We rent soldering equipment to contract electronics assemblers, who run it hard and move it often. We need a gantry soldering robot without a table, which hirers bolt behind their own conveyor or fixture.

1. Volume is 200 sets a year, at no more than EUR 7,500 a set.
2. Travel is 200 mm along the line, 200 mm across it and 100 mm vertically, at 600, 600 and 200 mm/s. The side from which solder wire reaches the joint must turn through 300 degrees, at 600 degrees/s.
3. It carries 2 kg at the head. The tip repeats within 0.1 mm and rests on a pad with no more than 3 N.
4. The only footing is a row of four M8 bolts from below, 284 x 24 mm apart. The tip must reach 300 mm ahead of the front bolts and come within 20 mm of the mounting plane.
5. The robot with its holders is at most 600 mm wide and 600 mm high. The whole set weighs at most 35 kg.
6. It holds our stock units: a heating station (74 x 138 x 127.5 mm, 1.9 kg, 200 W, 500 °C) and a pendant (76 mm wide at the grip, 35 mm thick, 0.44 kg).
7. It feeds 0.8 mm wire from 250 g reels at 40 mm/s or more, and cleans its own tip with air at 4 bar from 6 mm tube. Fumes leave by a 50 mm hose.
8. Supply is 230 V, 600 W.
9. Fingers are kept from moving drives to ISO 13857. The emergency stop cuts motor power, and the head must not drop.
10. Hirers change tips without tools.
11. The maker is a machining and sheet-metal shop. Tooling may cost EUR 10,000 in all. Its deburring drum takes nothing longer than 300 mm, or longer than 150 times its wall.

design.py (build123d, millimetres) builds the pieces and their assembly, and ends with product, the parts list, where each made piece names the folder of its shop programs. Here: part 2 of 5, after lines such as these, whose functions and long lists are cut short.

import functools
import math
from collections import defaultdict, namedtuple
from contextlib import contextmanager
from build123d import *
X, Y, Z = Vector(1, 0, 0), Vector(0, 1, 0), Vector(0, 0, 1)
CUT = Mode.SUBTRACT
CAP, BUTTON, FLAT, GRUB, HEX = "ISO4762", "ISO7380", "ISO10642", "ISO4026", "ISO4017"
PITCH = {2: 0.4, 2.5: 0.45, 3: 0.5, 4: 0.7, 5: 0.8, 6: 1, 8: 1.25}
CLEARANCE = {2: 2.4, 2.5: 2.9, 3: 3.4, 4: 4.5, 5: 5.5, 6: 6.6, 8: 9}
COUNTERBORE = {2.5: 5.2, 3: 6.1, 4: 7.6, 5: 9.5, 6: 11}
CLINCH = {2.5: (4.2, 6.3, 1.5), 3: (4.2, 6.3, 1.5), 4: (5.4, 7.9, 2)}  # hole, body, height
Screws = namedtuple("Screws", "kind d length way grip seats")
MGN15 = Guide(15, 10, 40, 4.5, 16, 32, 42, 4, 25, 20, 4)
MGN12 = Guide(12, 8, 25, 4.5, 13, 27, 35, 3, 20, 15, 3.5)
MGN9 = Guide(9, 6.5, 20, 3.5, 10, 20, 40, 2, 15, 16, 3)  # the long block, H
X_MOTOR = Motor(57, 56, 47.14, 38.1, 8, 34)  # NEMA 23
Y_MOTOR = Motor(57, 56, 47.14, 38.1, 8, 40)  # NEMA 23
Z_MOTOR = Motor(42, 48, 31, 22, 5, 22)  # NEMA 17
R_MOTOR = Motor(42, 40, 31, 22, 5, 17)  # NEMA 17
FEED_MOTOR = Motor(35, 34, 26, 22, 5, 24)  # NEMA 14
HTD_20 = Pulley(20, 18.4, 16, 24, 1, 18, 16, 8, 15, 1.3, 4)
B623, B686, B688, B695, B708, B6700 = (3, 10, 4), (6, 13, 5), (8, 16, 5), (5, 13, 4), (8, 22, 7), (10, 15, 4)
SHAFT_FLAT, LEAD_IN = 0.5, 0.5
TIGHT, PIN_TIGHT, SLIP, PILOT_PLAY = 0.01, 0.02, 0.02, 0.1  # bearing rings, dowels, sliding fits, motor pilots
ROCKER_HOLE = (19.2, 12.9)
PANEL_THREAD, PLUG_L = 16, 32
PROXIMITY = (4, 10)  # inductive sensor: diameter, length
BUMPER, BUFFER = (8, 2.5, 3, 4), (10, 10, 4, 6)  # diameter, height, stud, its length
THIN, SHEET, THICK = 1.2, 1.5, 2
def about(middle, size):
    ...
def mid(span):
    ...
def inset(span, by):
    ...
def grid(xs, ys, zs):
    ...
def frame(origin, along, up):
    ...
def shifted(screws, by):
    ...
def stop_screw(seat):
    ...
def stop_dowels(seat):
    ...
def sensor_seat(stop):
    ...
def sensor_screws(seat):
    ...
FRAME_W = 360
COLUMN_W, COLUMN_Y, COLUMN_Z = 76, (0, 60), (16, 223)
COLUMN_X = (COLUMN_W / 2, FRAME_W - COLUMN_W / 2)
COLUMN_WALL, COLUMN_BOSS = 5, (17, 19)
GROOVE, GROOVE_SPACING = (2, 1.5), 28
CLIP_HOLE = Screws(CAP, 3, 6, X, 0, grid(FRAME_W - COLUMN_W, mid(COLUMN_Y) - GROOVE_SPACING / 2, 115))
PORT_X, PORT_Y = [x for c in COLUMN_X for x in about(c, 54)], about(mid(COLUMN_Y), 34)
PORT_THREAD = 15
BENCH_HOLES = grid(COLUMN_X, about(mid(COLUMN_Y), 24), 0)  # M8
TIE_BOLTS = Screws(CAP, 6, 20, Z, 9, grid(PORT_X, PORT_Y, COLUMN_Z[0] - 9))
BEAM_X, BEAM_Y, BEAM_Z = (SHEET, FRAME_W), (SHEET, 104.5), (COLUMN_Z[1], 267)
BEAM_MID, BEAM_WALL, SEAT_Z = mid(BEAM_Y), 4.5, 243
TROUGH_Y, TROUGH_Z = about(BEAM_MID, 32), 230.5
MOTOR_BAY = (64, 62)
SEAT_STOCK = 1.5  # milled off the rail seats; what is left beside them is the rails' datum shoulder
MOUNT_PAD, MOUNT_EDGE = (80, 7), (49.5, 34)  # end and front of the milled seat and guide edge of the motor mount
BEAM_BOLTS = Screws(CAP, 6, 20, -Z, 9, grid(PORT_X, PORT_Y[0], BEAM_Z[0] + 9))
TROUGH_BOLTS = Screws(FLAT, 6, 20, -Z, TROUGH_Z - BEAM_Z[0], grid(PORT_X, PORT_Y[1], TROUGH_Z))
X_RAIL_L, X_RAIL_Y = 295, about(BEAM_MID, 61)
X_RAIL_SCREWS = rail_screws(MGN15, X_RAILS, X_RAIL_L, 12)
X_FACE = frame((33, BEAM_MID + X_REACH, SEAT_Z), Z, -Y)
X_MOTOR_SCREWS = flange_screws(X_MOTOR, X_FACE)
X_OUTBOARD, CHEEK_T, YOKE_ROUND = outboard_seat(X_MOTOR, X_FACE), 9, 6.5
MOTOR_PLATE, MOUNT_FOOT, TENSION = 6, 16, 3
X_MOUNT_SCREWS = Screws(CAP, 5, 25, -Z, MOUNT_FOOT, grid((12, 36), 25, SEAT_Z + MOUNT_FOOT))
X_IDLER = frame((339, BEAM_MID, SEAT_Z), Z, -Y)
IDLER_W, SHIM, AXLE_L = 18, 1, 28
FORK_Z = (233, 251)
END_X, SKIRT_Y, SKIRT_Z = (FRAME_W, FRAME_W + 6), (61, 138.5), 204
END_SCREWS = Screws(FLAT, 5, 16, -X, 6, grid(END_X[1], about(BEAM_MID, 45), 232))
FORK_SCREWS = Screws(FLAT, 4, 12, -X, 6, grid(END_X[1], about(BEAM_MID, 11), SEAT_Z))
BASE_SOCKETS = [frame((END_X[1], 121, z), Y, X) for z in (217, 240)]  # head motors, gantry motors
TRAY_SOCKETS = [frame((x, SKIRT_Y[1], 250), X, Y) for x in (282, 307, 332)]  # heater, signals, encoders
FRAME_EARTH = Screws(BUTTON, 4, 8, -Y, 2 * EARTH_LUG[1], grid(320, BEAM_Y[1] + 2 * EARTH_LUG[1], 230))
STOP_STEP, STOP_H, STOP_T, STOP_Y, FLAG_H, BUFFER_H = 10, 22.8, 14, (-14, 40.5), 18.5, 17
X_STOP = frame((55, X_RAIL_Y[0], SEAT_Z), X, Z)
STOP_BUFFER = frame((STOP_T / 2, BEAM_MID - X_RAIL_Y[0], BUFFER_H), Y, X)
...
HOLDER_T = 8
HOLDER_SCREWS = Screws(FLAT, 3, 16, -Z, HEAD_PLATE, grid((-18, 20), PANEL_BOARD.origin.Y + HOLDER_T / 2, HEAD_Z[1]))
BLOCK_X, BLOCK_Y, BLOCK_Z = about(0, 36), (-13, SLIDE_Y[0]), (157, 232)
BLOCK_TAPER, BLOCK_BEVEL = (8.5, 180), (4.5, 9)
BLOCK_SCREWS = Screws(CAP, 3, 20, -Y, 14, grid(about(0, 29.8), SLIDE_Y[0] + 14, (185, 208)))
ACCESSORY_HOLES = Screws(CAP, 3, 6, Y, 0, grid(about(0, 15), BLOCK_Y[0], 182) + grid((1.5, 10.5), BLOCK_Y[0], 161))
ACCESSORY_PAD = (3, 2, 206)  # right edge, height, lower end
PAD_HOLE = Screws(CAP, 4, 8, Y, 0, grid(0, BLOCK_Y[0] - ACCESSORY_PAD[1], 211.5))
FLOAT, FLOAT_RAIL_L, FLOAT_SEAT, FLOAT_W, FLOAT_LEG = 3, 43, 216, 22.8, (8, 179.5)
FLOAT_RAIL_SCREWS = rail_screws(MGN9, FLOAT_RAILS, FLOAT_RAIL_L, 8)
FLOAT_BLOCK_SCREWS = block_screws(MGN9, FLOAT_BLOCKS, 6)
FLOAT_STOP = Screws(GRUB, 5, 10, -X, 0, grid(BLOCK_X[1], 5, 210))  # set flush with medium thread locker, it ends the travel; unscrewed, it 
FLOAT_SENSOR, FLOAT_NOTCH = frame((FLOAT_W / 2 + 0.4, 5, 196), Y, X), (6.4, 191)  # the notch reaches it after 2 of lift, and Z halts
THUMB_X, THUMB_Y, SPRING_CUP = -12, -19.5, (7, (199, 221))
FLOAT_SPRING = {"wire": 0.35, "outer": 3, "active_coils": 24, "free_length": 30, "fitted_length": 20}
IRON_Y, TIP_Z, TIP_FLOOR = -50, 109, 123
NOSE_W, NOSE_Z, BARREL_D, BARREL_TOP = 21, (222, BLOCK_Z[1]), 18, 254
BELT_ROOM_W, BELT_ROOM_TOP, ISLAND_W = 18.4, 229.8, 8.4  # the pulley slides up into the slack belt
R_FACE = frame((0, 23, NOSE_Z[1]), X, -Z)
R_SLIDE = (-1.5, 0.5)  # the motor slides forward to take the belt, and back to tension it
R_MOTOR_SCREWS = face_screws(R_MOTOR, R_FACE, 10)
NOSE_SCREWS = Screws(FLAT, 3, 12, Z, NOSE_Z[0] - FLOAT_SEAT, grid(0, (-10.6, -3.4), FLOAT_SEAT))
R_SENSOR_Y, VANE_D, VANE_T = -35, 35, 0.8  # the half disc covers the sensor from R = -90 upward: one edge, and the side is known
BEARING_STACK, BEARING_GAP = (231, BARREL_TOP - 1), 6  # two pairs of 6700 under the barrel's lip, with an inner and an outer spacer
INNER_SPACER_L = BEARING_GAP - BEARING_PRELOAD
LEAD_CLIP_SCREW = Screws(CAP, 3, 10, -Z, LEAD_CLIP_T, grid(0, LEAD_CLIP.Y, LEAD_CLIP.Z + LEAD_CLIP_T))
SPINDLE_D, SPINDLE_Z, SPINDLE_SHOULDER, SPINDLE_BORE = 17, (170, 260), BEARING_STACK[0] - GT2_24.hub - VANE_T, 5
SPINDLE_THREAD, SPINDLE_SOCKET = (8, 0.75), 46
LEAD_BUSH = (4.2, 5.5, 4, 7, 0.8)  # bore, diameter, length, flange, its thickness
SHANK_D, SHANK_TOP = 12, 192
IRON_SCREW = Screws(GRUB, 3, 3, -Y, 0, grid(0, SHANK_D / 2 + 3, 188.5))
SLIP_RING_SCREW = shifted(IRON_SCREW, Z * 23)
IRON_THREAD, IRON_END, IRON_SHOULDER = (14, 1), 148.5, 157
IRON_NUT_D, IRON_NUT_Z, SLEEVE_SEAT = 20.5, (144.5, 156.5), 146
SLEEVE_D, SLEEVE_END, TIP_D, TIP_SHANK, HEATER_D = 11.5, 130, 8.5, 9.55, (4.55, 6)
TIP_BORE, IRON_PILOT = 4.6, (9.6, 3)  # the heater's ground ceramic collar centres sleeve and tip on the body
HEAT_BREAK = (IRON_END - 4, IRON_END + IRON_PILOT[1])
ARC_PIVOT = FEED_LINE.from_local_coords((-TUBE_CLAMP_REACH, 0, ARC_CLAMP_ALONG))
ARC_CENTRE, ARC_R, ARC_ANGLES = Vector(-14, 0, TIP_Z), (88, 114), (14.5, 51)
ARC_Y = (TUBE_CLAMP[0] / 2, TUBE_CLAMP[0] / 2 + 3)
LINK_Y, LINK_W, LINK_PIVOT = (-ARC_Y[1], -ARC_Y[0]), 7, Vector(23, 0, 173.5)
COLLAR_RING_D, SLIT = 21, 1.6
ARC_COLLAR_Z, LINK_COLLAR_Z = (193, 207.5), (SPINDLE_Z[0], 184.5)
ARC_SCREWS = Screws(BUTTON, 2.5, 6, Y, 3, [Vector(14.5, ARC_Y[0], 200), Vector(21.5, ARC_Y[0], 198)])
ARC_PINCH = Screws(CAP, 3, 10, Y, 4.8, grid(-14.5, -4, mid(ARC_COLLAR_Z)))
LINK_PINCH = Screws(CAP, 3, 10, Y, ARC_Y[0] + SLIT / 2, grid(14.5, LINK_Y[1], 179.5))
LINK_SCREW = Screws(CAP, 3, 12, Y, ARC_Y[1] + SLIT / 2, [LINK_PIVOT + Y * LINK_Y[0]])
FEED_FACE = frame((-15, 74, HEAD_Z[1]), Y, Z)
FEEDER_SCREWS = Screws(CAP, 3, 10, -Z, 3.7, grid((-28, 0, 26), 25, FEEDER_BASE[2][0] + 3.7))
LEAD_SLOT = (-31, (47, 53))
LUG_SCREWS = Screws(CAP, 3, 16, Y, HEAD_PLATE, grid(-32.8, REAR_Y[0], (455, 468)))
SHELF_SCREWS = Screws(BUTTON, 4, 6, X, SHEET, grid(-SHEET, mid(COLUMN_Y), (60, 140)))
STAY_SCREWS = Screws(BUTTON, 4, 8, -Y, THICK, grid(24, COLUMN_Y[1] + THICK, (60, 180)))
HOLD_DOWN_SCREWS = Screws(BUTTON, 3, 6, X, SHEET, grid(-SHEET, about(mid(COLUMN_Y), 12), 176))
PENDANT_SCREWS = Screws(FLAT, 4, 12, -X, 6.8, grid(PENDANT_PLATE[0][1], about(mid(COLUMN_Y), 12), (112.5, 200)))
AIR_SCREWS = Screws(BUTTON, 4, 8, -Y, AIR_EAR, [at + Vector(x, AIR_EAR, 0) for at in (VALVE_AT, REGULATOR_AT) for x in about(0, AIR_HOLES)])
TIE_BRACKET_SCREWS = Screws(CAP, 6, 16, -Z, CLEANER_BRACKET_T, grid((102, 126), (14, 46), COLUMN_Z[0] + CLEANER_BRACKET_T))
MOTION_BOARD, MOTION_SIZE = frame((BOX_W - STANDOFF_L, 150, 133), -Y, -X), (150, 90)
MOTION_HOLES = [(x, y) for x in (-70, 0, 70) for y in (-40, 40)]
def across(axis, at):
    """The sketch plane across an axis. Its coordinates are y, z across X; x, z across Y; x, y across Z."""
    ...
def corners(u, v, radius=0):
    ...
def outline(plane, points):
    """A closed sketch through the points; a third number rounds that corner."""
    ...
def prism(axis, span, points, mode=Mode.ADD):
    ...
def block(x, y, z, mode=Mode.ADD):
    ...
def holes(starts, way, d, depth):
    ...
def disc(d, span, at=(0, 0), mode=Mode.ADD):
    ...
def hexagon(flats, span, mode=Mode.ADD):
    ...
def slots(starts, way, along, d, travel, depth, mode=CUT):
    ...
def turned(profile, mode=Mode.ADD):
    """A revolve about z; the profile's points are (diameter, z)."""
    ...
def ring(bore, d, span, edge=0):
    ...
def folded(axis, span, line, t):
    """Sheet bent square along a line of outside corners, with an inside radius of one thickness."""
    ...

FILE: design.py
def clear(screws, sink=0):
    """Clearance holes, countersunk for flat screws, or counterbored by sink."""
    holes(screws.seats, screws.way, CLEARANCE[screws.d], screws.grip)
    if sink:
        holes(screws.seats, -screws.way, COUNTERBORE[screws.d], sink)
    if screws.kind == FLAT:
        rim = 1.12 * screws.d
        with Locations(*[Plane(origin=seat, z_dir=screws.way) for seat in screws.seats]):
            Cone(rim, screws.d / 2, rim - screws.d / 2, align=(Align.CENTER, Align.CENTER, Align.MIN), mode=CUT)


def locating_bore(at, way, d, depth):
    """A locating bore with a lead-in at its mouth."""
    holes([at], way, d, depth)
    with Locations(Plane(origin=at, z_dir=way)):
        Cone(d / 2 + LEAD_IN, d / 2 - LEAD_IN, 2 * LEAD_IN, align=(Align.CENTER, Align.CENTER, Align.MIN), mode=CUT)


def mouths(screws):
    return [seat + screws.way * screws.grip for seat in screws.seats]


def tapped(starts, way, d, depth):
    """Blind threads, with the tap drill two pitches deeper."""
    holes(starts, way, d, depth)
    holes(starts, way, round(d - PITCH[d], 2), depth + 2 * PITCH[d])


def tap(screws, through=0):
    if through:
        holes(mouths(screws), screws.way, screws.d, through)
    else:
        tapped(mouths(screws), screws.way, screws.d, screws.length - screws.grip + 2 * PITCH[screws.d])


def tap_across(screws, outside):
    """The thread of a set screw, from outside the hub to its bore."""
    holes([seat - screws.way * outside for seat in screws.seats], screws.way, screws.d, outside + screws.length + 1)


def ream(pins, play=0):
    holes([start - pins.way * 2 for start in pins.starts], pins.way, pins.d + play, pins.length + 3)


def clinch_holes(screws, t):
    holes(mouths(screws), screws.way, CLINCH[screws.d][0], t)


def window(plane, size, depth, radius=0):
    """A panel cut-out behind the face that the plane lies on."""
    extrude(outline(plane, corners(about(0, size[0]), about(0, size[1]), radius)), depth, dir=-plane.z_dir, mode=CUT)


def panel_holes(planes, depth):
    holes([plane.origin for plane in planes], -planes[0].z_dir, PANEL_THREAD + 0.2, depth)


def bumper_hole(seat, size, through=0):
    tap(Screws(CAP, *size[2:], -seat.z_dir, 0, [seat.origin]), through)


def outboard_bore(seat):
    """Bored in line with the motor's pilot; its shoulder touches the outer ring only."""
    holes([seat.origin], seat.z_dir, B688[1] - TIGHT, B688[2])
    holes([seat.origin], seat.z_dir, B688[1] - 3.5, CHEEK_T)


def thread(male, d, start, end, pitch=None):
    return {"male": male, "d": d, "pitch": pitch or PITCH[d], "from": list(Vector(start)), "to": list(Vector(end))}


def origin(*datum):
    """Sets a piece's own origin at this datum of the link in whose sizes it is drawn."""
    def decorate(make):
        @functools.wraps(make)
        def piece():
            return Pos(*datum) * Part([make().solid().moved(Pos(*datum).inverse())])
        piece.datum = Vector(*datum)
        return piece
    return decorate


# ================================================================ frame and bridge


@origin(FRAME_W / 2, mid(COLUMN_Y), 0)
def make_tie():
    with BuildPart() as tie:
        prism(Z, (0, COLUMN_Z[0]), corners((0, FRAME_W), COLUMN_Y, 1))
        clear(TIE_BOLTS, sink=7)
        holes(BENCH_HOLES, Z, 8, COLUMN_Z[0])
        tap(TIE_BRACKET_SCREWS)
    return tie.part


def column_profile(middle):
    """The grooved hollow extrusion, with a screw port in each corner."""
    x, y = about(middle, COLUMN_W), COLUMN_Y
    with BuildPart() as profile:
        prism(Z, COLUMN_Z, corners(x, y, 1))
        prism(Z, COLUMN_Z, corners(inset(x, COLUMN_WALL), inset(y, COLUMN_BOSS[1]), 2), CUT)
        prism(Z, COLUMN_Z, corners(inset(x, COLUMN_BOSS[0]), inset(y, COLUMN_WALL), 2), CUT)
        for xs, ys, size in ((middle, y, (GROOVE[0], 2 * GROOVE[1])), (x, about(mid(y), GROOVE_SPACING), (2 * GROOVE[1], GROOVE[0]))):
            with Locations(*grid(xs, ys, mid(COLUMN_Z))):
                Box(*size, COLUMN_Z[1] - COLUMN_Z[0], mode=CUT)
        holes(grid(PORT_X, PORT_Y, COLUMN_Z[0]), Z, TIE_BOLTS.d - PITCH[TIE_BOLTS.d], COLUMN_Z[1])
    return profile.part


def column(middle):
    add(column_profile(middle))
    for z, way in zip(COLUMN_Z, (Z, -Z)):
        holes(grid(PORT_X, PORT_Y, z), way, TIE_BOLTS.d, PORT_THREAD)


@origin(COLUMN_X[0], mid(COLUMN_Y), COLUMN_Z[0])
def make_left_column():
    with BuildPart() as post:
        column(COLUMN_X[0])
        for screws in (SHELF_SCREWS, STAY_SCREWS, HOLD_DOWN_SCREWS):
            tap(screws, through=COLUMN_WALL)
    return post.part


@origin(COLUMN_X[1], mid(COLUMN_Y), COLUMN_Z[0])
def make_right_column():
    with BuildPart() as post:
        column(COLUMN_X[1])
        tap(PENDANT_SCREWS, through=COLUMN_WALL)
        tap(CLIP_HOLE)
        tap(AIR_SCREWS)
    return post.part


def bridge_profile():
    with BuildPart() as profile:
        block(BEAM_X, BEAM_Y, BEAM_Z)
        block(BEAM_X, inset(BEAM_Y, BEAM_WALL), (SEAT_Z + SEAT_STOCK, BEAM_Z[1]), CUT)
        block(BEAM_X, TROUGH_Y, (TROUGH_Z, BEAM_Z[1]), CUT)
    return profile.part


@origin(FRAME_W / 2, BEAM_MID, BEAM_Z[0])
def make_bridge_beam():
    with BuildPart() as beam:
        add(bridge_profile())
        block(BEAM_X, inset(X_RAIL_Y, -MGN15.rail_w / 2), (SEAT_Z, BEAM_Z[1]), CUT)
        for (end, front), floor, radius in ((MOUNT_PAD, SEAT_Z, 6.5), (MOUNT_EDGE, TROUGH_Z, 4.5)):
            prism(Z, (floor, BEAM_Z[1]), corners((-20, end), (front, BEAM_MID), radius), CUT)
        prism(Z, BEAM_Z, corners((-20, MOTOR_BAY[0]), (MOTOR_BAY[1], HOOD_Y[1]), 8.5), CUT)
        clear(BEAM_BOLTS, sink=13)
        clear(TROUGH_BOLTS)
        for screws in (X_RAIL_SCREWS, X_MOUNT_SCREWS, stop_screw(X_STOP), END_SCREWS, TRAY_SCREWS, FRAME_EARTH):
            tap(screws)
        tap(HOOD_BEAM_SCREW, through=BEAM_WALL)
        ream(stop_dowels(X_STOP), SLIP)
    return beam.part


@origin(*X_FACE.origin)
def make_x_motor_mount():
    """A yoke round the pulley: its cheek holds the outboard bearing and slides along the beam's guide edge."""
    at = X_FACE.origin
    x, front, cheek = about(at.X, X_MOTOR.size), at.Y - MOTOR_PLATE, X_OUTBOARD.origin.Y
    toe, foot_end, bridge = MOUNT_PAD[1] + 1, 43.5, x[0] + 9
    with BuildPart() as mount:
        block(x, (front, at.Y), about(at.Z, X_MOTOR.size))
        prism(Z, (SEAT_Z, SEAT_Z + MOUNT_FOOT), [(x[0], toe), (foot_end, toe), (foot_end, cheek), (bridge, cheek, YOKE_ROUND), (bridge, front), (x[0], front)])
        block((x[0], foot_end), (MOUNT_EDGE[1], cheek), (TROUGH_Z + 1, SEAT_Z))
        locating_bore(at, -Y, X_MOTOR.pilot + PILOT_PLAY, MOTOR_PLATE)
        outboard_bore(X_OUTBOARD)
        tap(X_MOTOR_SCREWS, through=MOTOR_PLATE)
        slots(X_MOUNT_SCREWS.seats, -Z, X, CLEARANCE[5], TENSION, MOUNT_FOOT)
    return mount.part


@origin(END_X[0], BEAM_MID, BEAM_Z[0])
def make_end_plate():
    with BuildPart() as plate:
        prism(X, END_X, [(BEAM_Y[0], BEAM_Z[0]), (SKIRT_Y[0], BEAM_Z[0], 3.5), (SKIRT_Y[0], SKIRT_Z), (SKIRT_Y[1], SKIRT_Z, 3), (SKIRT_Y[1], BEAM_Z[1] - THIN), (BEAM_Y[0], BEAM_Z[1] - THIN)])
        clear(END_SCREWS)
        clear(FORK_SCREWS)
        tap(STRIP_SCREWS)
        bumper_hole(END_BUFFER, BUFFER, through=6)
        panel_holes(BASE_SOCKETS, 6)
    return plate.part


@origin(*X_IDLER.origin)
def make_idler_fork():
    at, back = X_IDLER.origin, 8
    with BuildPart() as fork:
        block((at.X - 7, END_X[0]), about(at.Y, AXLE_L), FORK_Z)
        prism(Z, FORK_Z, corners((at.X - 20, END_X[0] - back), about(at.Y, IDLER_W + 2 * SHIM + 0.1), 2.2), CUT)
        holes([at - Y * AXLE_L / 2], Y, B695[0] - PIN_TIGHT, AXLE_L)
        tap(FORK_SCREWS, through=back)
    return fork.part


def make_idler():
    face, edge, bore = HTD_20.width / 2, IDLER_W / 2, B695[1] - TIGHT
    with BuildPart() as idler:
        side = [(HTD_20.d, face), (HTD_20.flange_d, face), (HTD_20.flange_d, edge), (bore + 0.6, edge), (bore, edge - 0.3)]
        turned(side + [(d, -z) for d, z in side[::-1]])
        tooth_gaps(HTD_20)
    return idler.part


def make_idler_spacer():
    with BuildPart() as spacer:
        ring(5.2, 7, about(0, IDLER_W - 2 * B695[2]))
    return spacer.part


def make_stop_block():
    y, post, soffit = STOP_Y, (13, 21), 12
    with BuildPart() as stop:
        prism(X, about(0, STOP_T), [(y[0], 0), (post[1], 0), (post[1], soffit, 2.2), (y[1], soffit), (y[1], STOP_H), (post[0], STOP_H), (post[0], STOP_STEP), (y[0], STOP_STEP)])
        tap(sensor_screws(sensor_seat(Plane.XY)), through=STOP_STEP)
        ream(stop_dowels(Plane.XY), -PIN_TIGHT)
        clear(stop_screw(Plane.XY), sink=6)
        tap(shifted(STRIP_SCREWS, -X_STOP.origin), through=STOP_H - soffit + 0.1)
        bumper_hole(STOP_BUFFER, BUFFER, through=STOP_T)
    return stop.part


@origin(FRAME_W / 2, BEAM_MID, BEAM_Z[1])
def make_bridge_strip():
    with BuildPart() as strip:
        prism(Z, (BEAM_Z[1] - THIN, BEAM_Z[1]), corners((X_STOP.origin.X - STOP_T / 2, END_X[1]), about(BEAM_MID, STRIP_W), 1))
        prism(Z, BEAM_Z, corners((0, MOTOR_BAY[0]), (MOTOR_BAY[1] + 2, HOOD_Y[1]), 1), CUT)
        clear(STRIP_SCREWS)
    return strip.part


@origin(FRAME_W / 2, mid(SKIRT_Y), SKIRT_Z)
def make_cable_tray():
    with BuildPart() as tray:
        folded(X, (BEAM_X[0] + 0.3, BEAM_X[1] - 0.3), [(SKIRT_Y[0], BEAM_Z[0] - 0.3), (SKIRT_Y[0], SKIRT_Z), (SKIRT_Y[1], SKIRT_Z), (SKIRT_Y[1], BEAM_Z[1] - THIN)], SHEET)
        clear(TRAY_SCREWS)
        clear(X_TAIL_SCREWS)
        clinch_holes(HOOD_TRAY_SCREWS, SHEET)
        panel_holes(TRAY_SOCKETS, SHEET)
    return tray.part


def make_spacer():
    with BuildPart() as spacer:
        ring(CLEARANCE[4], SPACER_D, (0, SPACER_L))
    return spacer.part


@origin(HOOD_X[0], HOOD_Y[0], HOOD_TOP)
def make_motor_hood():
    bend, seam = 2 * SHEET, SHEET + 0.2
    with BuildPart() as hood:
        folded(X, (bend, HOOD_X[1]), [(HOOD_Y[0], BEAM_Z[0] + 0.3), (HOOD_Y[0], HOOD_TOP), (HOOD_Y[1], HOOD_TOP), (HOOD_Y[1], SKIRT_Z)], SHEET)
        folded(Y, inset(HOOD_Y, bend + 0.5), [(0, SKIRT_Z), (0, HOOD_TOP), (20, HOOD_TOP)], SHEET)
        block((0, SHEET), HOOD_Y, (SKIRT_Z, HOOD_TOP - bend - 0.5))
        block((0, SHEET), (HOOD_Y[0], COLUMN_Y[1] + 0.3), (SKIRT_Z, BEAM_Z[0] + 0.3), CUT)
        block((seam, bend), (HOOD_Y[0], SHEET), (BEAM_Z[0] + 0.3, HOOD_TOP - bend - 0.5))
        block((seam, bend), (HOOD_Y[1] - SHEET, HOOD_Y[1]), (SKIRT_Z, HOOD_TOP - bend - 0.5))
        for screws in (HOOD_FRONT_SCREW, HOOD_REAR_SCREW, HOOD_BEAM_SCREW, HOOD_TRAY_SCREWS):
            clear(screws)
    return hood.part


@origin(HOOD_WALL_X[0], mid(HOOD_Y), HOOD_TOP - SHEET)
def make_hood_wall():
    with BuildPart() as wall:
        prism(X, HOOD_WALL_X, corners(inset(HOOD_Y, SHEET), (NECK_TOP + 1, HOOD_TOP - SHEET - 0.2), 2))
        prism(X, HOOD_WALL_X, corners((CARRIER_GATE[0], HOOD_Y[1] + 10), (SEAT_Z, CARRIER_GATE[1]), 6.5), CUT)
        tap(HOOD_FRONT_SCREW)
        tap(HOOD_REAR_SCREW)
    return wall.part


# ================================================================ X carriage and arm


@origin(CARRIAGE_MID, BEAM_MID, CARRIAGE_Z[0])
def make_x_carriage():
    with BuildPart() as carriage:
        block(CARRIAGE_X, CARRIAGE_Y, (CARRIAGE_Z[0], NECK_TOP))
        block(CARRIAGE_X, inset(CARRIAGE_Y, NECK_W), (CARRIAGE_Z[1], NECK_TOP), CUT)
        block(about(X_CLAMP.origin.X, CLAMP[0]), about(BEAM_MID, CLAMP[1]), (X_CLAMP.origin.Z, CARRIAGE_Z[0]))
        block((CARRIAGE_STRIKE[1] - 10, CARRIAGE_STRIKE[1]), about(BEAM_MID, BUFFER[0] + 2), (END_BUFFER.origin.Z - BUFFER[0] / 2, CARRIAGE_Z[0]))
        prism(Z, CARRIAGE_Z, corners((CARRIAGE_STRIKE[1], CARRIAGE_X[1] + 10), about(BEAM_MID, BUFFER[0] + 12), 3.2), CUT)
        outer = [seat for seat in X_BLOCK_SCREWS.seats if abs(seat.Y - BEAM_MID) > STRIP_W / 2]
        clear(X_BLOCK_SCREWS._replace(seats=[seat for seat in X_BLOCK_SCREWS.seats if seat not in outer]), sink=6)
        clear(X_BLOCK_SCREWS._replace(seats=outer))
        slots(outer, Z, Y, 6.5, 8, 6)
        clear(X_CLAMP_SCREWS, sink=6)
        tap(SADDLE_SCREWS, through=NECK_TOP - CARRIAGE_Z[0])
        ream(SADDLE_DOWELS, SLIP)
        ream(X_FLAG, -PIN_TIGHT)
    return carriage.part


def belt_clamp(hole):
    """A toothed jaw whose groove is 0.1 shallower than the belt's back."""
    groove, teeth = HTD_20.belt_t - 0.1, [BELT_PITCH * (k - (CLAMP_TEETH - 1) / 2) for k in range(CLAMP_TEETH)]
    block(about(0, CLAMP[0]), about(0, CLAMP[1]), (0, CLAMP[2]))
    block(about(0, CLAMP[0]), about(0, HTD_20.belt_w + 0.6), (0, groove), CUT)
    slots(grid(teeth, 0, 0), Z, Y, TOOTH_GAP[0], HTD_20.belt_w - 0.6, groove + TOOTH_GAP[1])
    holes(CLAMP_HOLES, Z, hole, CLAMP[2])


def make_x_belt_clamp():
    with BuildPart() as clamp:
        belt_clamp(3)
    return clamp.part


def make_y_belt_clamp():
    with BuildPart() as clamp:
        belt_clamp(CLEARANCE[3])
    return clamp.part


@origin(SADDLE_X[0], BEAM_MID, SADDLE_Z[0])
def make_saddle():
    with BuildPart() as saddle:
        prism(Z, SADDLE_Z, corners(SADDLE_X, SADDLE_Y, 2))
        for y in NECK_Y:
            block((SADDLE_X[0], SADDLE_PAD), about(y, NECK_W + 1), (NECK_TOP, SADDLE_Z[0]))
        clear(SADDLE_SCREWS, sink=8)
        tap(RISER_SCREWS, through=SADDLE_Z[1] - SADDLE_Z[0])
        ream(SADDLE_DOWELS, -PIN_TIGHT)
        ream(RISER_DOWELS, SLIP)
    return saddle.part


@origin(RISER_X[0], BEAM_MID, SADDLE_Z[1])
def make_riser():
    (front, rear), low, (wing_end, wing_t) = RISER_Y, SADDLE_Z[1], RISER_WING
    with BuildPart() as riser:
        block(RISER_X, RISER_Y, (low, ARM_Z[0]))
        prism(X, (ARM_X[1], RISER_X[1]), [(front, low), (wing_end, low), (wing_end, low + wing_t), (rear + 1, low + wing_t), (rear + 1, ARM_Z[1]), (front, ARM_Z[1])])
        clear(RISER_SCREWS, sink=6)
        clear(ARM_BOLTS, sink=7)
        clear(X_HEAD_SCREWS)
        ream(ARM_DOWELS, -PIN_TIGHT)
        ream(RISER_DOWELS, -PIN_TIGHT)
        tap(JUNCTION_SCREWS)
        tap(JUNCTION_BLOCK_SCREWS)
    return riser.part


def arm_profile():
    y = inset(ARM_Y, CAP_T)
    with BuildPart() as profile:
        block((ARM_LIP[0], ARM_X[1]), y, ARM_Z)
        block((ARM_LIP[0], ARM_SEAT - SEAT_STOCK), y, inset(ARM_Z, ARM_LIP[1]), CUT)
        prism(Y, y, corners(*ARM_CAVITY, 1), CUT)
    return profile.part


@origin(ARM_SEAT, mid(ARM_Y), ARM_MID)
def make_arm_beam():
    motor = Y_FACE.origin
    with BuildPart() as beam:
        add(arm_profile())
        block((ARM_LIP[0], ARM_SEAT), ARM_Y, inset(Y_RAIL_Z, -MGN12.rail_w / 2), CUT)
        prism(X, (ARM_LIP[0], ARM_SEAT), corners(about(Y_STOP.origin.Y, STOP_T + 12), (Y_STOP.origin.Z + STOP_Y[0] - 0.5, ARM_MID), 6.5), CUT)
        block(ARM_X, (motor.Y - Y_MOTOR.size / 2 - TENSION, ARM_Y[1]), (motor.Z - MOTOR_PLATE, ARM_Z[1]), CUT)
        for screws in (Y_RAIL_SCREWS, stop_screw(Y_STOP), CAP_SCREWS, ARM_BOLTS, Y_TAIL_SCREWS):
            tap(screws)
        tap(Y_MOUNT_SCREWS, through=12)
        tap(TENSION_BOLT, through=23)
        ream(ARM_DOWELS, SLIP)
        ream(stop_dowels(Y_STOP), SLIP)
        ream(TENSION_PINS, -PIN_TIGHT)
    return beam.part


@origin(ARM_SEAT, ARM_Y[0], ARM_MID)
def make_arm_cap():
    """The cover slides off over it."""
    left, body, step = ARM_X[0] + THIN, ARM_Y[0] + CAP_T, inset(ARM_Z, THIN)
    with BuildPart() as cap:
        prism(Y, (ARM_Y[0], body), [(left, ARM_Z[0], 2), (ARM_STEP, ARM_Z[0]), (ARM_STEP, step[0]), (ARM_X[1], step[0]),
                                    (ARM_X[1], step[1]), (ARM_STEP, step[1]), (ARM_STEP, ARM_Z[1]), (left, ARM_Z[1], 2)])
        block((ARM_STEP, ARM_X[1]), (ARM_Y[0], ARM_Y[0] + 0.5), ARM_Z, CUT)
        block((SLIDER_WEB, ARM_SEAT), (body, body + CAP_TONGUE), about(ARM_MID, 36))
        clear(CAP_SCREWS, sink=9)
        tap(ARM_COVER_SCREWS)
        bumper_hole(CAP_BUFFER, BUFFER)
    return cap.part


@origin(ARM_X[0], mid(ARM_Y), ARM_MID)
def make_arm_cover():
    z = inset(ARM_Z, -THIN)
    with BuildPart() as cover:
        folded(Y, ARM_Y, [(COVER_LIP, z[0]), (ARM_X[0], z[0]), (ARM_X[0], z[1]), (COVER_LIP, z[1])], THIN)
        block(ARM_X, (Y_FACE.origin.Y - Y_MOTOR.size / 2 - TENSION, ARM_Y[1]), (Y_FACE.origin.Z - MOTOR_PLATE - 0.5, z[1]), CUT)
        clear(ARM_COVER_SCREWS)
    return cover.part


@origin(*Y_FACE.origin)
def make_y_motor_plate():
    """Its yoke reaches round the pulley to the outboard bearing."""
    at, cheek = Y_FACE.origin, Y_OUTBOARD.origin.Z
    y, under, nose, wall = about(at.Y, Y_MOTOR.size), at.Z - MOTOR_PLATE, at.Y - HTD_20.flange_d / 2, at.Y + YOKE_GAP
    with BuildPart() as plate:
        prism(Z, (under, at.Z), corners((at.X - Y_MOTOR.size / 2, ARM_X[1]), y, 2))
        prism(X, about(at.X, YOKE_W), [(nose, at.Z), (nose, under), (wall, under, YOKE_ROUND), (wall, cheek, YOKE_ROUND), (nose, cheek), (nose, cheek - CHEEK_T), (y[1], cheek - CHEEK_T), (y[1], at.Z)])
        locating_bore(at, -Z, Y_MOTOR.pilot + PILOT_PLAY, MOTOR_PLATE + YOKE_ROUND)
        outboard_bore(Y_OUTBOARD)
        tap(Y_MOTOR_SCREWS, through=MOTOR_PLATE)
        slots(Y_MOUNT_SCREWS.seats, -Z, Y, CLEARANCE[5], TENSION, MOTOR_PLATE)
    return plate.part


@origin(Y_IDLER.origin.X, Y_IDLER.origin.Y, ARM_Z[0])
def make_tensioner():
    """Two pins in close slots keep it square; its neck passes through the arm's slot."""
    at, neck, y = Y_IDLER.origin - Z * (IDLER_W / 2 + SHIM), inset(ARM_SLOT, 1), (TENSIONER[0][1], TENSIONER[-1][1])
    with BuildPart() as tensioner:
        prism(Z, (ARM_Z[0] - TENSIONER_T, ARM_Z[0]), TENSIONER)
        block(neck, y, (ARM_Z[0], IDLER_BOSS[1]))
        block((IDLER_BOSS[0], neck[1]), y, (IDLER_BOSS[1], at.Z))
        holes([at], -Z, B695[0] - PIN_TIGHT, AXLE_L - IDLER_W)
        slots(mouths(TENSION_BOLT), -Z, Y, CLEARANCE[8], TENSION, TENSIONER_T)
        slots(TENSION_PINS.starts, Z, Y, TENSION_PINS.d + GUIDE_PLAY, TENSION, TENSIONER_T)
    return tensioner.part

def make_tension_washer():
    with BuildPart() as washer:
        hexagon(TENSION_WASHER[0], (0, TENSION_WASHER[1]))
        disc(8.4, (0, TENSION_WASHER[1]), mode=CUT)
    return washer.part


@origin(JUNCTION[0][0], mid(JUNCTION[1]), mid(JUNCTION[2]))
def make_junction_box():
    (x, y, z), bend = JUNCTION, 2 * THIN + 0.3
    mouth = X_CARRIER.tail.Y - X_CARRIER.width / 2
    with BuildPart() as box:
        folded(Z, inset(z, bend), [(x[1], y[0]), (x[0], y[0]), (x[0], y[1]), (x[1], y[1])], THIN)
        folded(Y, inset(y, bend), [(x[1], z[1]), (x[0], z[1]), (x[0], mid(z))], THIN)
        folded(Y, (y[0] + bend, mouth), [(x[1], z[0]), (x[0], z[0]), (x[0], mid(z))], THIN)
        prism(X, x, corners(*JUNCTION_WINDOW, 5), CUT)
        clear(JUNCTION_SCREWS)
        clear(JUNCTION_BLOCK_SCREWS)
    return box.part


@origin(JUNCTION[0][1], mid(JUNCTION[1]), mid(JUNCTION[2]))
def make_junction_lid():
    face = JUNCTION_SCREWS.seats[0].X
    with BuildPart() as lid:
        prism(X, (face - THIN, face), corners(inset(JUNCTION[1], THIN + 0.4), inset(JUNCTION[2], THIN + 0.4), 1))
        clear(JUNCTION_SCREWS)
    return lid.part


# ================================================================ Y carriage and fume hose


@origin(SLIDER_X[1], mid(SLIDER_Y), ARM_MID)
def make_y_slider():
    flange = 8.5
    with BuildPart() as slider:
        block(SLIDER_X, SLIDER_Y, SLIDER_Z)
        block((SLIDER_X[0], Y_CLAMP.origin.X), SLIDER_Y, inset(SLIDER_Z, flange), CUT)
        for end, pad in zip(SLIDER_Y, about(mid(SLIDER_Y), CLAMP[0] + 6)):
            block((SLIDER_X[0], SLIDER_WEB - 1), (end, pad), inset(SLIDER_Z, flange), CUT)
        clear(Y_BLOCK_SCREWS, sink=20)
        tap(Y_CLAMP_SCREWS, through=11)
        tap(FINGER_SCREWS, through=flange)
        tap(LOWER_FINGER_SCREWS, through=flange)
        ream(Y_FLAG, -PIN_TIGHT)
    return slider.part


def finger(z, root, screws):
    """A bar that reaches past the arm's cover, with a tongue through the slot to the slider."""
    block((PLATE_X[1], FINGER_END), PLATE_Y, z)
    block(about(mid(ARM_SLOT), TONGUE_W), PLATE_Y, (root, mid(z)))
    clear(screws, sink=6)
    tap(PLATE_SCREWS)


@origin(PLATE_X[1], mid(PLATE_Y), FINGER_Z[0])
def make_upper_finger():
    with BuildPart() as bar:
        finger(FINGER_Z, SLIDER_Z[1], FINGER_SCREWS)
    return bar.part


@origin(PLATE_X[1], mid(PLATE_Y), 2 * ARM_MID - FINGER_Z[0])
def make_lower_finger():
    with BuildPart() as bar:
        finger([2 * ARM_MID - z for z in FINGER_Z], SLIDER_Z[0], LOWER_FINGER_SCREWS)
    return bar.part


@origin(PLATE_X[0], mid(PLATE_Y), ARM_MID)
def make_y_plate():
    with BuildPart() as plate:
        block(PLATE_X, PLATE_Y, PLATE_Z)
        clear(PLATE_SCREWS, sink=5)
        clear(HEAD_BOLTS, sink=6)
        ream(HEAD_DOWELS, -PIN_TIGHT)
        tap(HANGER_BOLTS)
    return plate.part


@origin(PLATE_X[0], 0, SHELF_TOP)
def make_carrier_shelf():
    x, y, under, flange_end, flange_top = CARRIER_SHELF_X, CARRIER_SHELF_Y, SHELF_TOP - THICK, 20, 466
    with BuildPart() as shelf:
        folded(Y, (y[0], flange_end), [(x[1], under), (x[0], under), (x[0], flange_top)], THICK)
        block((x[0] + 3 * THICK, x[1]), y, (under, SHELF_TOP))
        prism(X, (x[0], x[0] + THICK), corners(*CABLE_WINDOW, 5), CUT)
        clear(CARRIER_SHELF_SCREWS)
        clear(Y_HEAD_SCREWS)
    return shelf.part


@origin(PLATE_X[0], mid(HANGER_Y), HOSE_AT.Z)
def make_hose_hanger():
    with BuildPart() as hanger:
        block((PLATE_X[0], HANGER_END), HANGER_Y, (HOSE_AT.Z, PLATE_Z[0]))
        block((PLATE_X[1], HANGER_END), HANGER_Y, (PLATE_Z[0], CLEAT[2][0]))
        block((PLATE_X[1], HANGER_END), (CLEAT[1][1], HANGER_Y[1]), CLEAT[2])
        clear(HANGER_BOLTS)
        tap(HANGER_SCREWS)
        tap(CLEAT_SCREW)
    return hanger.part


@origin(*CLEAT_SCREW.seats[0])
def make_earth_cleat():
    with BuildPart() as cleat:
        prism(Y, CLEAT[1], corners(CLEAT[0], CLEAT[2], 1))
        clear(CLEAT_SCREW)
    return cleat.part


@origin(*HOSE_AT)
def make_hose_plate():
    with BuildPart() as plate:
        prism(Z, HOSE_PLATE[2], corners(*HOSE_PLATE[:2], 2))
        holes([HOSE_AT], -Z, COLLAR_D + 0.2, 4)
        for screws in (HANGER_BOLTS, HANGER_SCREWS, shifted(COLLAR_SCREWS, HOSE_AT)):
            clear(screws)
    return plate.part


def make_hose_collar():
    bore, socket, floor = 42, CUFF_D + 0.2, CUFF_L - COLLAR_L
    with BuildPart() as collar:
        turned([(socket + 1, -COLLAR_L), (COLLAR_D - 1, -COLLAR_L), (COLLAR_D, 0.5 - COLLAR_L), (COLLAR_D, 0), (COLLAR_FLANGE[0], 0), COLLAR_FLANGE, (SPIGOT[0], COLLAR_FLANGE[1]),
                (SPIGOT[0], SPIGOT[1] - 1), (SPIGOT[0] - 2, SPIGOT[1]), (bore, SPIGOT[1]), (bore, floor), (socket, floor), (socket, 0.5 - COLLAR_L)])
        tap(COLLAR_SCREWS, through=COLLAR_FLANGE[1])
        tap_across(CUFF_SCREW, 1)
    return collar.part


# ================================================================ head


@origin(HEAD_X[1], 0, HEAD_Z[0])
def make_head_side():
    front = COVER_RETURN + 0.3
    with BuildPart() as side:
        prism(X, (INNER_X[1], HEAD_X[1]), [(front, HEAD_Z[0]), (HEAD_LOW_DEEP, HEAD_Z[0]), (HEAD_LOW_DEEP, HEAD_STEP, 4.5), (HEAD_DEEP, HEAD_STEP), (HEAD_DEEP, HEAD_Z[1]), (front, HEAD_Z[1])])
        prism(X, HEAD_X, corners([y - HEAD_AT.Y for y in CABLE_WINDOW[0]], CABLE_WINDOW[1], 5), CUT)
        for screws in (BACK_SCREWS, TOP_SCREWS, REAR_SCREWS, FLOOR_SCREWS):
            clear(screws)
        slots(Z_MOUNT_SCREWS.seats, -X, Y, CLEARANCE[3], 2, 6)
        tap(shifted(HEAD_BOLTS, -HEAD_AT), through=6)
        tap(shifted(CARRIER_SHELF_SCREWS, -HEAD_AT), through=6)
        ream(HEAD_DOWELS._replace(starts=[start - HEAD_AT for start in HEAD_DOWELS.starts]), SLIP)
    return side.part


@origin(0, BACK_Y[1], HEAD_Z[0])
def make_head_back():
    rib = (4.3, 7)
    with BuildPart() as back:
        block(INNER_X, BACK_Y, (HEAD_Z[0], BACK_TOP))
        block((INNER_X[0], INNER_X[0] + rib[0]), (BACK_Y[0] - rib[1], BACK_Y[0]), (HEAD_Z[0], BACK_TOP))
        tap(Z_RAIL_SCREWS, through=HEAD_PLATE)
        prism(Y, (0, BACK_Y[1]), corners((HEAD_X[0] - 5, CABLE_NOTCH[0]), (CABLE_NOTCH[1], BACK_TOP + 5), 3.2), CUT)
        tap(TERMINAL_SCREWS, through=HEAD_PLATE)
        tap(COVER_SCREWS, through=rib[0])
        tap(BACK_SCREWS)
        clear(FOOT_SCREWS, sink=5)
        clear(THRUST_SCREWS, sink=5)
        ream(FOOT_DOWEL, -PIN_TIGHT)
        ream(THRUST_DOWELS, -PIN_TIGHT)
    return back.part


@origin(0, 0, TOP_Z[0])
def make_head_top():
    front, motor = THIN + 0.1, FEED_FACE.origin
    with BuildPart() as top:
        prism(Z, TOP_Z, [(INNER_X[0], front, 2), (-INNER_X[0] - 0.2, front, 2), (-INNER_X[0] - 0.2, COVER_RETURN - 2), (INNER_X[1], COVER_RETURN - 2, 2.2), (INNER_X[1], HEAD_DEEP), (INNER_X[0], HEAD_DEEP)])
        prism(Z, TOP_Z, corners(about(motor.X, FEED_MOTOR.size + 1), about(motor.Y, FEED_MOTOR.size + 1), 4.5), CUT)
        prism(Z, TOP_Z, corners((HEAD_X[0] - 5, LEAD_SLOT[0]), LEAD_SLOT[1], 2.5), CUT)
        tap(TOP_SCREWS)
        tap(FEEDER_SCREWS, through=HEAD_PLATE)
        clear(CORNER_SCREW)
        clear(HOLDER_SCREWS)
    return top.part


@origin(0, REAR_Y[1], HEAD_STEP)
def make_head_rear():
    with BuildPart() as rear:
        block(INNER_X, REAR_Y, (HEAD_STEP, TOP_Z[0]))
        slots(grid(0, REAR_Y[0], [380 + 10 * k for k in range(6)]), Y, X, 4.4, 36, HEAD_PLATE)  # motor vents
        for screws in (REAR_SCREWS, CORNER_SCREW, COVER_REAR_SCREWS):
            tap(screws)
        clear(LUG_SCREWS)
    return rear.part


@origin(0, BACK_Y[1], HEAD_STEP)
def make_head_floor():
    with BuildPart() as floor:
        block(INNER_X, (BACK_Y[1] + 0.1, REAR_Y[0] - 0.1), FLOOR_Z)
        tap(FLOOR_SCREWS)
    return floor.part


@origin(0, 0, HEAD_Z[0])
def make_head_cover():
    with BuildPart() as cover:
        folded(Z, HEAD_Z, [(HEAD_X[0], HEAD_DEEP), (HEAD_X[0], 0), (HEAD_X[1], 0), (HEAD_X[1], COVER_RETURN)], THIN)
        block(HEAD_X, (HEAD_LOW_DEEP, HEAD_DEEP), (HEAD_Z[0], HEAD_STEP), CUT)
        block(about(0, NOTCH_W), (0, THIN), (HEAD_Z[0], NOTCH_TOP), CUT)
        prism(Y, (0, THIN), corners(inset(LAMP_WINDOW[0], 3), inset(LAMP_WINDOW[1], 3), 1), CUT)
        for z in KEY_Z:
            window(frame((KEY_X, 0, z), X, -Y), [size + 0.6 for size in KEY_CAP], THIN, 0.5)
        window(HEAD_ROCKER, ROCKER_HOLE, THIN)
        clear(COVER_SCREWS)
        clear(COVER_REAR_SCREWS)
    return cover.part


@origin(mid(LAMP_WINDOW[0]), 0, mid(LAMP_WINDOW[1]))
def make_lamp_window():
    with BuildPart() as pane:
        prism(Y, (-1, 0), corners(*LAMP_WINDOW, 0.5))
        holes(grid(LAMP_X, -1, mid(LAMP_WINDOW[1])), Y, 3.2, 1)
    return pane.part


@origin(*PANEL_BOARD.origin)
def make_panel_holder():
    at = PANEL_BOARD.origin
    with BuildPart() as holder:
        block(about(at.X, PANEL_SIZE[0]), (at.Y, at.Y + HOLDER_T), (at.Z - PANEL_SIZE[1] / 2, TOP_Z[0]))
        prism(Y, (at.Y, at.Y + HOLDER_T), corners((HEAD_X[0], -12), (430, 450), 3.2), CUT)  # room for the plug
        tap(PANEL_SCREWS, through=HOLDER_T)
        tap(HOLDER_SCREWS)
    return holder.part


def bare_board(size, mounts):
    with BuildPart() as board:
        block(about(0, size[0]), about(0, size[1]), (0, BOARD_T))
        holes([(x, y, 0) for x, y in mounts], Z, 3.2, BOARD_T)
    return board.part


def make_panel_board():
    return bare_board(PANEL_SIZE, PANEL_HOLES)


def make_motion_board():
    return bare_board(MOTION_SIZE, MOTION_HOLES)


@origin(0, SLIDE_Y[1], SLIDE_Z[0])
def make_z_slide():
    (left, right), (leg, bay), toe = SLIDE_X, SLIDE_BAY, BLOCK_X[1] + 2
    with BuildPart() as slide:
        prism(Y, SLIDE_Y, [(left, SLIDE_Z[0]), (toe, SLIDE_Z[0]), (toe, bay[0]), (leg, bay[0], 4.5), (leg, bay[1], 4.5), (right, bay[1]), (right, SLIDE_Z[1]), (left, SLIDE_Z[1])])
        slots(grid(mid(SLIDE_X), SLIDE_Y[0], 352), Y, Z, 19, 38, 20)
        clear(Z_BLOCK_SCREWS, sink=8)
        clear(BLOCK_SCREWS, sink=6)
        tap(BRACKET_SCREWS)
        ream(BRACKET_DOWELS, SLIP)
        tap(FLOAT_RAIL_SCREWS)
    return slide.part


@origin(*NUT_AT)
def make_nut_bracket():
    x, arm_end, rear = about(SCREW_X, NUT_FLANGE[0] + 1), BRACKET_ARM[0], BACK_Y[0] - 1.5
    with BuildPart() as bracket:
        block(x, (BRACKET_FRONT, rear), BRACKET_Z)
        block((arm_end, x[0]), (BRACKET_FRONT, SLIDE_Y[0]), BRACKET_Z)
        disc(4.4, BRACKET_Z, (x[0] - 1, SLIDE_Y[0] + 1), CUT)
        holes([NUT_AT], -Z, NUT_D + 0.2, 20)
        tap(NUT_SCREWS, through=20)
        clear(BRACKET_SCREWS, sink=5)
        tap(shifted(LOOP_SOCKET_SCREWS, LOOP_SOCKETS[1]))
        ream(BRACKET_DOWELS, -PIN_TIGHT)
        ream(Z_FLAG, -PIN_TIGHT)
    return bracket.part


@origin(SCREW_X, SCREW_Y, FOOT_Z[0])
def make_screw_foot():
    x, front = about(SCREW_X, 26), SCREW_Y - 11
    with BuildPart() as foot:
        prism(Z, FOOT_Z, [(x[0], front, 6), (x[1], front, 6), (x[1], BACK_Y[0]), (x[0], BACK_Y[0])])
        disc(B686[1] - 2, FOOT_Z, (SCREW_X, SCREW_Y), CUT)
        locating_bore((SCREW_X, SCREW_Y, FOOT_Z[1]), -Z, B686[1] + SLIP, B686[2] + FOOT_END_PLAY)
        tap(FOOT_SCREWS)
        ream(FOOT_DOWEL, SLIP)
        bumper_hole(Z_BUMPERS[0], BUMPER, through=8)
    return foot.part


@origin(SCREW_X, SCREW_Y, THRUST_Z[0])
def make_thrust_block():
    left, right, socket = CABLE_NOTCH[0], INNER_X[1] - 0.5, shifted(LOOP_SOCKET_SCREWS, LOOP_SOCKETS[0])
    nose = about(socket.seats[0].X, 8)
    with BuildPart() as thrust:
        prism(Z, THRUST_Z, [(nose[0], BRACKET_FRONT), (nose[1], BRACKET_FRONT), (nose[1], THRUST_FRONT, 2.6), (right, THRUST_FRONT), (right, BACK_Y[0]), (left, BACK_Y[0]), (left, ROCKER_ROOM), (nose[0], ROCKER_ROOM, 4.5)])
        block((left, right), (BRACKET_FRONT, THRUST_FRONT), (THRUST_Z[0] + 6, THRUST_Z[1]), CUT)
        block(nose, (BRACKET_FRONT, THRUST_FRONT), (LOOP_SOCKETS[0].Z, THRUST_Z[0]))
        disc(B708[1] - 4, THRUST_Z, (SCREW_X, SCREW_Y), CUT)
        locating_bore((SCREW_X, SCREW_Y, THRUST_Z[1]), -Z, B708[1], THRUST_Z[1] - THRUST_SEAT)
        for screws in (THRUST_SCREWS, THRUST_CAP_SCREWS, Z_SENSOR_SCREWS):
            tap(screws)
        tap(socket, through=10)
        ream(THRUST_DOWELS, SLIP)
        bumper_hole(Z_BUMPERS[1], BUMPER, through=17)
    return thrust.part


@origin(SCREW_X, SCREW_Y, THRUST_SEAT + 2 * B708[2])
def make_thrust_cap():
    z = (THRUST_SEAT + 2 * B708[2], THRUST_CAP_SCREWS.seats[0].Z)
    with BuildPart() as cap:
        prism(Z, z, corners(about(SCREW_X, 28), about(SCREW_Y, 28), 3))
        disc(B708[1] - 3.5, z, (SCREW_X, SCREW_Y), CUT)
        clear(THRUST_CAP_SCREWS)
    return cap.part


@origin(*Z_FACE.origin)
def make_z_motor_plate():
    at = Z_FACE.origin
    with BuildPart() as plate:
        block((at.X - Z_MOTOR.size / 2, INNER_X[1]), about(at.Y, Z_MOTOR.size), (at.Z, at.Z + MOTOR_PLATE))
        locating_bore(at, Z, Z_MOTOR.pilot + PILOT_PLAY, MOTOR_PLATE)
        clear(Z_MOTOR_SCREWS)
        tap(Z_MOUNT_SCREWS)
    return plate.part


# ================================================================ tool


@origin(0, BLOCK_Y[1], BLOCK_Z[0])
def make_tool_block():
    (left, right), (front, rear), (low, top) = BLOCK_X, BLOCK_Y, BLOCK_Z
    cup_d, cup_z = SPRING_CUP
    with BuildPart() as tool:
        prism(Y, BLOCK_Y, [(left + BLOCK_TAPER[0], low), (right, low), (right, top), (left, top), (left, BLOCK_TAPER[1])])
        block(BLOCK_X, (0, rear), (low, BLOCK_TAPER[1]), CUT)
        block(BLOCK_X, (0, rear), (FLOAT_SEAT, top), CUT)
        block((-FLOAT_W / 2 - 0.4, right), BLOCK_Y, (FLOAT_SEAT, top), CUT)  # open to the right for the leads
        block(about(0, FLOAT_W + 0.8), (0, rear), BLOCK_Z, CUT)
        prism(Z, BLOCK_Z, [(right - BLOCK_BEVEL[0], front), (right, front), (right, front + BLOCK_BEVEL[1])], CUT)  # room for the arc
        block(about(THUMB_X, cup_d), (THUMB_Y, front), (cup_z[0], FLOAT_SEAT))
        block((THUMB_X - cup_d / 2, -FLOAT_W / 2 - 0.4), (THUMB_Y, front), cup_z)
        disc(cup_d, cup_z, (THUMB_X, THUMB_Y))
        disc(FLOAT_SPRING["outer"] + 0.4, (NOSE_Z[0] - FLOAT_SPRING["fitted_length"], cup_z[1]), (THUMB_X, THUMB_Y), CUT)
        tap(BLOCK_SCREWS)
        tap(ACCESSORY_HOLES)
        block((THUMB_X, ACCESSORY_PAD[0]), (front - ACCESSORY_PAD[1], front), (ACCESSORY_PAD[2], FLOAT_SEAT))
        tap(PAD_HOLE)
        tap(FLOAT_STOP, through=FLOAT_STOP.length)
        holes([FLOAT_SENSOR.origin], X, PROXIMITY[0] + 0.1, PROXIMITY[1])
    return tool.part


@origin(0, 0, NOSE_Z[0])
def make_float_bracket():
    x, face, stop = about(0, FLOAT_W), SLIDE_Y[0] - MGN9.height, FLOAT_STOP.seats[0]
    with BuildPart() as bracket:
        block(x, (BLOCK_Y[0] - ACCESSORY_PAD[1], face), (FLOAT_SEAT, NOSE_Z[0]))
        block(x, (face - FLOAT_LEG[0], face), (FLOAT_LEG[1], FLOAT_SEAT))
        prism(Y, (face - FLOAT_LEG[0], face), corners((stop.X - FLOAT_STOP.length - 1.7, stop.X), (stop.Z - FLOAT_STOP.d / 2 - FLOAT, stop.Z + FLOAT_STOP.d / 2 + 0.5), 1.6), CUT)
        holes([(x[1] + 1, face, FLOAT_NOTCH[1])], -Y, FLOAT_NOTCH[0], FLOAT_LEG[0])
        clear(FLOAT_BLOCK_SCREWS, sink=5)
        clear(NOSE_SCREWS)
    return bracket.part


@origin(0, IRON_Y, NOSE_Z[0])
def make_spindle_housing():
    motor, half, pad = R_FACE.origin, NOSE_W / 2, R_MOTOR.size / 2
    y, island = about(motor.Y, R_MOTOR.size), (IRON_Y + 15, 3)
    slid, travel = Y * mid(R_SLIDE), R_SLIDE[1] - R_SLIDE[0]
    with BuildPart() as housing:
        prism(Z, NOSE_Z, [(half, IRON_Y), (half, y[0], 2.2), (pad, y[0], 3), (pad, y[1], 3), (-pad, y[1], 3), (-pad, y[0], 3), (-half, y[0], 2.2),
                          (-half, THUMB_Y + 4, 2.2), (THUMB_X - 4.5, THUMB_Y + 4, 3), (THUMB_X - 4.5, THUMB_Y - 4, 3), (-half, THUMB_Y - 4, 2.2), (-half, IRON_Y)])
        disc(NOSE_W, NOSE_Z, (0, IRON_Y))
        disc(BARREL_D, (NOSE_Z[1], BARREL_TOP), (0, IRON_Y))
        slots([(0, mid((IRON_Y, motor.Y)), NOSE_Z[0])], Z, Y, BELT_ROOM_W, motor.Y - IRON_Y, BELT_ROOM_TOP - NOSE_Z[0])
        slots([(0, mid(island), NOSE_Z[0])], Z, Y, ISLAND_W, island[1] - island[0], BELT_ROOM_TOP - NOSE_Z[0], Mode.ADD)
        disc(B6700[1] + SLIP, (NOSE_Z[0], BEARING_STACK[1]), (0, IRON_Y), CUT)
        disc(B6700[1] - 2, (NOSE_Z[0], BARREL_TOP), (0, IRON_Y), CUT)
        slots([motor + slid], -Z, Y, R_MOTOR.pilot + PILOT_PLAY, travel, NOSE_Z[1] - NOSE_Z[0])
        disc(PROXIMITY[0] + 0.1, NOSE_Z, (0, R_SENSOR_Y), CUT)
        disc(3, NOSE_Z, (THUMB_X, THUMB_Y), CUT)
        holes([(0, IRON_Y - half, 227.5)], Y, 2.4, 3)
        for way, d in ((Z, CLEARANCE[3]), (-Z, COUNTERBORE[3])):
            slots(shifted(R_MOTOR_SCREWS, slid).seats, way, Y, d, travel, R_MOTOR_SCREWS.grip)
        tap(LEAD_CLIP_SCREW, through=10)
        tap(NOSE_SCREWS, through=10)
    return housing.part


def make_bearing_spacer():
    with BuildPart() as spacer:
        ring(13, B6700[1] - 0.1, (0, BEARING_GAP))
    return spacer.part


def make_inner_spacer(length=INNER_SPACER_L):
    """With it the nut clamps a solid stack of inner rings, and preloads the two pairs back to back."""
    with BuildPart() as spacer:
        ring(B6700[0] + 0.1, 11.8, (0, length))
    return spacer.part


def make_r_vane():
    with BuildPart() as vane:
        disc(VANE_D, (0, VANE_T))
        block(about(0, VANE_D), (-VANE_D, 0), (0, VANE_T), CUT)
        disc(SPINDLE_D, (0, VANE_T))
        disc(B6700[0] + 0.3, (0, VANE_T), mode=CUT)
    return vane.part


@origin(0, 0, SPINDLE_Z[0])
def make_spindle():
    (low, top), seat, neck, socket = SPINDLE_Z, B6700[0] - TIGHT, BEARING_STACK[1] - 0.5, SPINDLE_Z[0] + SPINDLE_SOCKET
    d = SPINDLE_THREAD[0]
    with BuildPart() as spindle:
        turned([(SHANK_D + 0.6, low), (SPINDLE_D - 0.6, low), (SPINDLE_D, low + 0.3), (SPINDLE_D, SPINDLE_SHOULDER), (seat, SPINDLE_SHOULDER), (seat, neck - 0.3), (seat - 0.6, neck),
                (d - 1.1, neck), (d - 1.1, neck + 1.5), (d, neck + 1.5), (d, top - 0.5), (d - 1, top), (LEAD_BUSH[1], top), (LEAD_BUSH[1], top - LEAD_BUSH[2]),
                (SPINDLE_BORE, top - LEAD_BUSH[2]), (SPINDLE_BORE, socket), (SHANK_D, socket), (SHANK_D, low + 0.3)])
        tap_across(IRON_SCREW, 1)
        tap_across(SLIP_RING_SCREW, 1)
    return spindle.part


@origin(0, 0, IRON_END)
def make_iron_body():
    d, shank, neck = IRON_THREAD[0], SHANK_D - 0.04, (15, 163)
    with BuildPart() as body:
        turned([(IRON_PILOT[0], IRON_END), (d - 1.2, IRON_END), (d, IRON_END + 0.6), (d, IRON_SHOULDER - 2), (d - 1.5, IRON_SHOULDER - 2), (d - 1.5, IRON_SHOULDER),
                (SPINDLE_D, IRON_SHOULDER), (SPINDLE_D, neck[1]), neck, (neck[0], SPINDLE_Z[0]), (shank, SPINDLE_Z[0]), (shank, SHANK_TOP - 0.5), (shank - 1, SHANK_TOP),
                (HEATER_D[1], SHANK_TOP), (HEATER_D[1], HEAT_BREAK[1]), (IRON_PILOT[0], HEAT_BREAK[1])])
    return body.part


@origin(0, 0, IRON_NUT_Z[0])
def make_iron_nut():
    (low, top), (d, pitch), grip = IRON_NUT_Z, IRON_THREAD, 149.5
    with BuildPart() as nut:
        turned([(SLEEVE_D + 0.2, low), (SPINDLE_D - 1, low), (SPINDLE_D, low + 0.5), (SPINDLE_D, grip), (IRON_NUT_D - 1, grip), (IRON_NUT_D, grip + 0.5), (IRON_NUT_D, top - 0.5), (IRON_NUT_D - 1, top),
                (d, top), (d, SLEEVE_SEAT + 2), (d - pitch, SLEEVE_SEAT + 2), (d - pitch, SLEEVE_SEAT), (SLEEVE_D + 0.2, SLEEVE_SEAT)])
    return nut.part


@origin(0, 0, SLEEVE_END)
def make_iron_sleeve():
    flange, top, bore = 12.7, SLEEVE_SEAT + 1.5, IRON_PILOT[0]
    with BuildPart() as sleeve:
        turned([(TIP_D + 0.2, SLEEVE_END), (SLEEVE_D - 0.6, SLEEVE_END), (SLEEVE_D, SLEEVE_END + 0.3), (SLEEVE_D, SLEEVE_SEAT), (flange, SLEEVE_SEAT), (flange, top), (bore, top),
                (bore, SLEEVE_END + 1), (TIP_D + 0.2, SLEEVE_END + 1)])
    return sleeve.part


@origin(0, 0, TIP_Z)
def make_iron_tip():
    """The coil's field heats the iron lining of its bore, so the heat arises in the tip itself; only a narrow land touches the sleeve."""
    bore, floor, top = TIP_BORE, TIP_FLOOR, HEAT_BREAK[0]
    with BuildPart() as tip:
        turned([(0, TIP_Z), (1.2, TIP_Z), (3, 116.5), (6.5, 117.5), (TIP_D, 121), (TIP_D, SLEEVE_END + 1), (TIP_SHANK, SLEEVE_END + 1), (TIP_SHANK, SLEEVE_END + 3),
                (TIP_D, SLEEVE_END + 3), (TIP_D, top), (bore, top), (bore, floor), (0, floor)])
    return tip.part

@origin(0, 0, ARC_COLLAR_Z[0])
def make_arc_collar():
    ear, lug, rim = -19, 25, COLLAR_RING_D / 2
    with BuildPart() as collar:
        disc(COLLAR_RING_D, ARC_COLLAR_Z)
        block((ear, 0), (ARC_PINCH.seats[0].Y, 6), ARC_COLLAR_Z)
        prism(Z, ARC_COLLAR_Z, [(0, 0), (rim, 0), (rim, ARC_Y[1]), (lug, ARC_Y[1]), (lug, rim), (0, rim)])
        locating_bore(Z * ARC_COLLAR_Z[1], -Z, SPINDLE_D + SLIP, 20)
        block((ear, 0), about(0, SLIT), ARC_COLLAR_Z, CUT)
        clear(ARC_PINCH)
        tap(ARC_PINCH, through=6)
        tap(ARC_SCREWS, through=5)
    return collar.part


@origin(0, 0, LINK_COLLAR_Z[0])
def make_link_collar():
    (low, top), end = LINK_COLLAR_Z, LINK_PIVOT.X + 4
    with BuildPart() as collar:
        disc(COLLAR_RING_D, LINK_COLLAR_Z)
        prism(Y, (LINK_Y[1], 6), [(0, low), (end, low), (end, top, 9), (0, top)])
        locating_bore(Z * top, -Z, SPINDLE_D + SLIP, top - low)
        block((0, end), about(0, SLIT), LINK_COLLAR_Z, CUT)
        for screws in (LINK_PINCH, LINK_SCREW):
            clear(screws)
            tap(screws, through=7)
    return collar.part


@origin(ARC_CENTRE.X, ARC_Y[0], ARC_CENTRE.Z)
def make_arc():
    centre, slot_r, root = (ARC_CENTRE.X, ARC_CENTRE.Z), (ARC_PIVOT - ARC_CENTRE).length, COLLAR_RING_D / 2 + 0.3
    (start, end), far = ARC_ANGLES, 2 * ARC_R[1]
    with BuildPart() as arc:
        with BuildSketch(across(Y, ARC_Y[0])):
            with Locations(centre):
                Circle(ARC_R[1])
                Circle(ARC_R[0], mode=CUT)
                Polygon((0, 0), (far * math.tan(math.radians(end)), far), (0, far), align=None, mode=Mode.INTERSECT)
                with PolarLocations(109, 43, 2, 8, endpoint=True):
                    Circle(0.9, mode=CUT)
                with PolarLocations(94.5, 44, 3, 14, endpoint=True):
                    Circle(0.9, mode=CUT)
            with Locations((root, centre[1])):
                Rectangle(far, far, align=(Align.MAX, Align.MIN), mode=CUT)
            with BuildLine(mode=Mode.PRIVATE) as track:
                CenterArc(centre, slot_r, 92.4 - end, end - start - 4.4)
            SlotArc(track.edge(), CLEARANCE[3], mode=CUT)
        extrude(amount=ARC_Y[1] - ARC_Y[0], dir=Y)
        clear(ARC_SCREWS)
    return arc.part
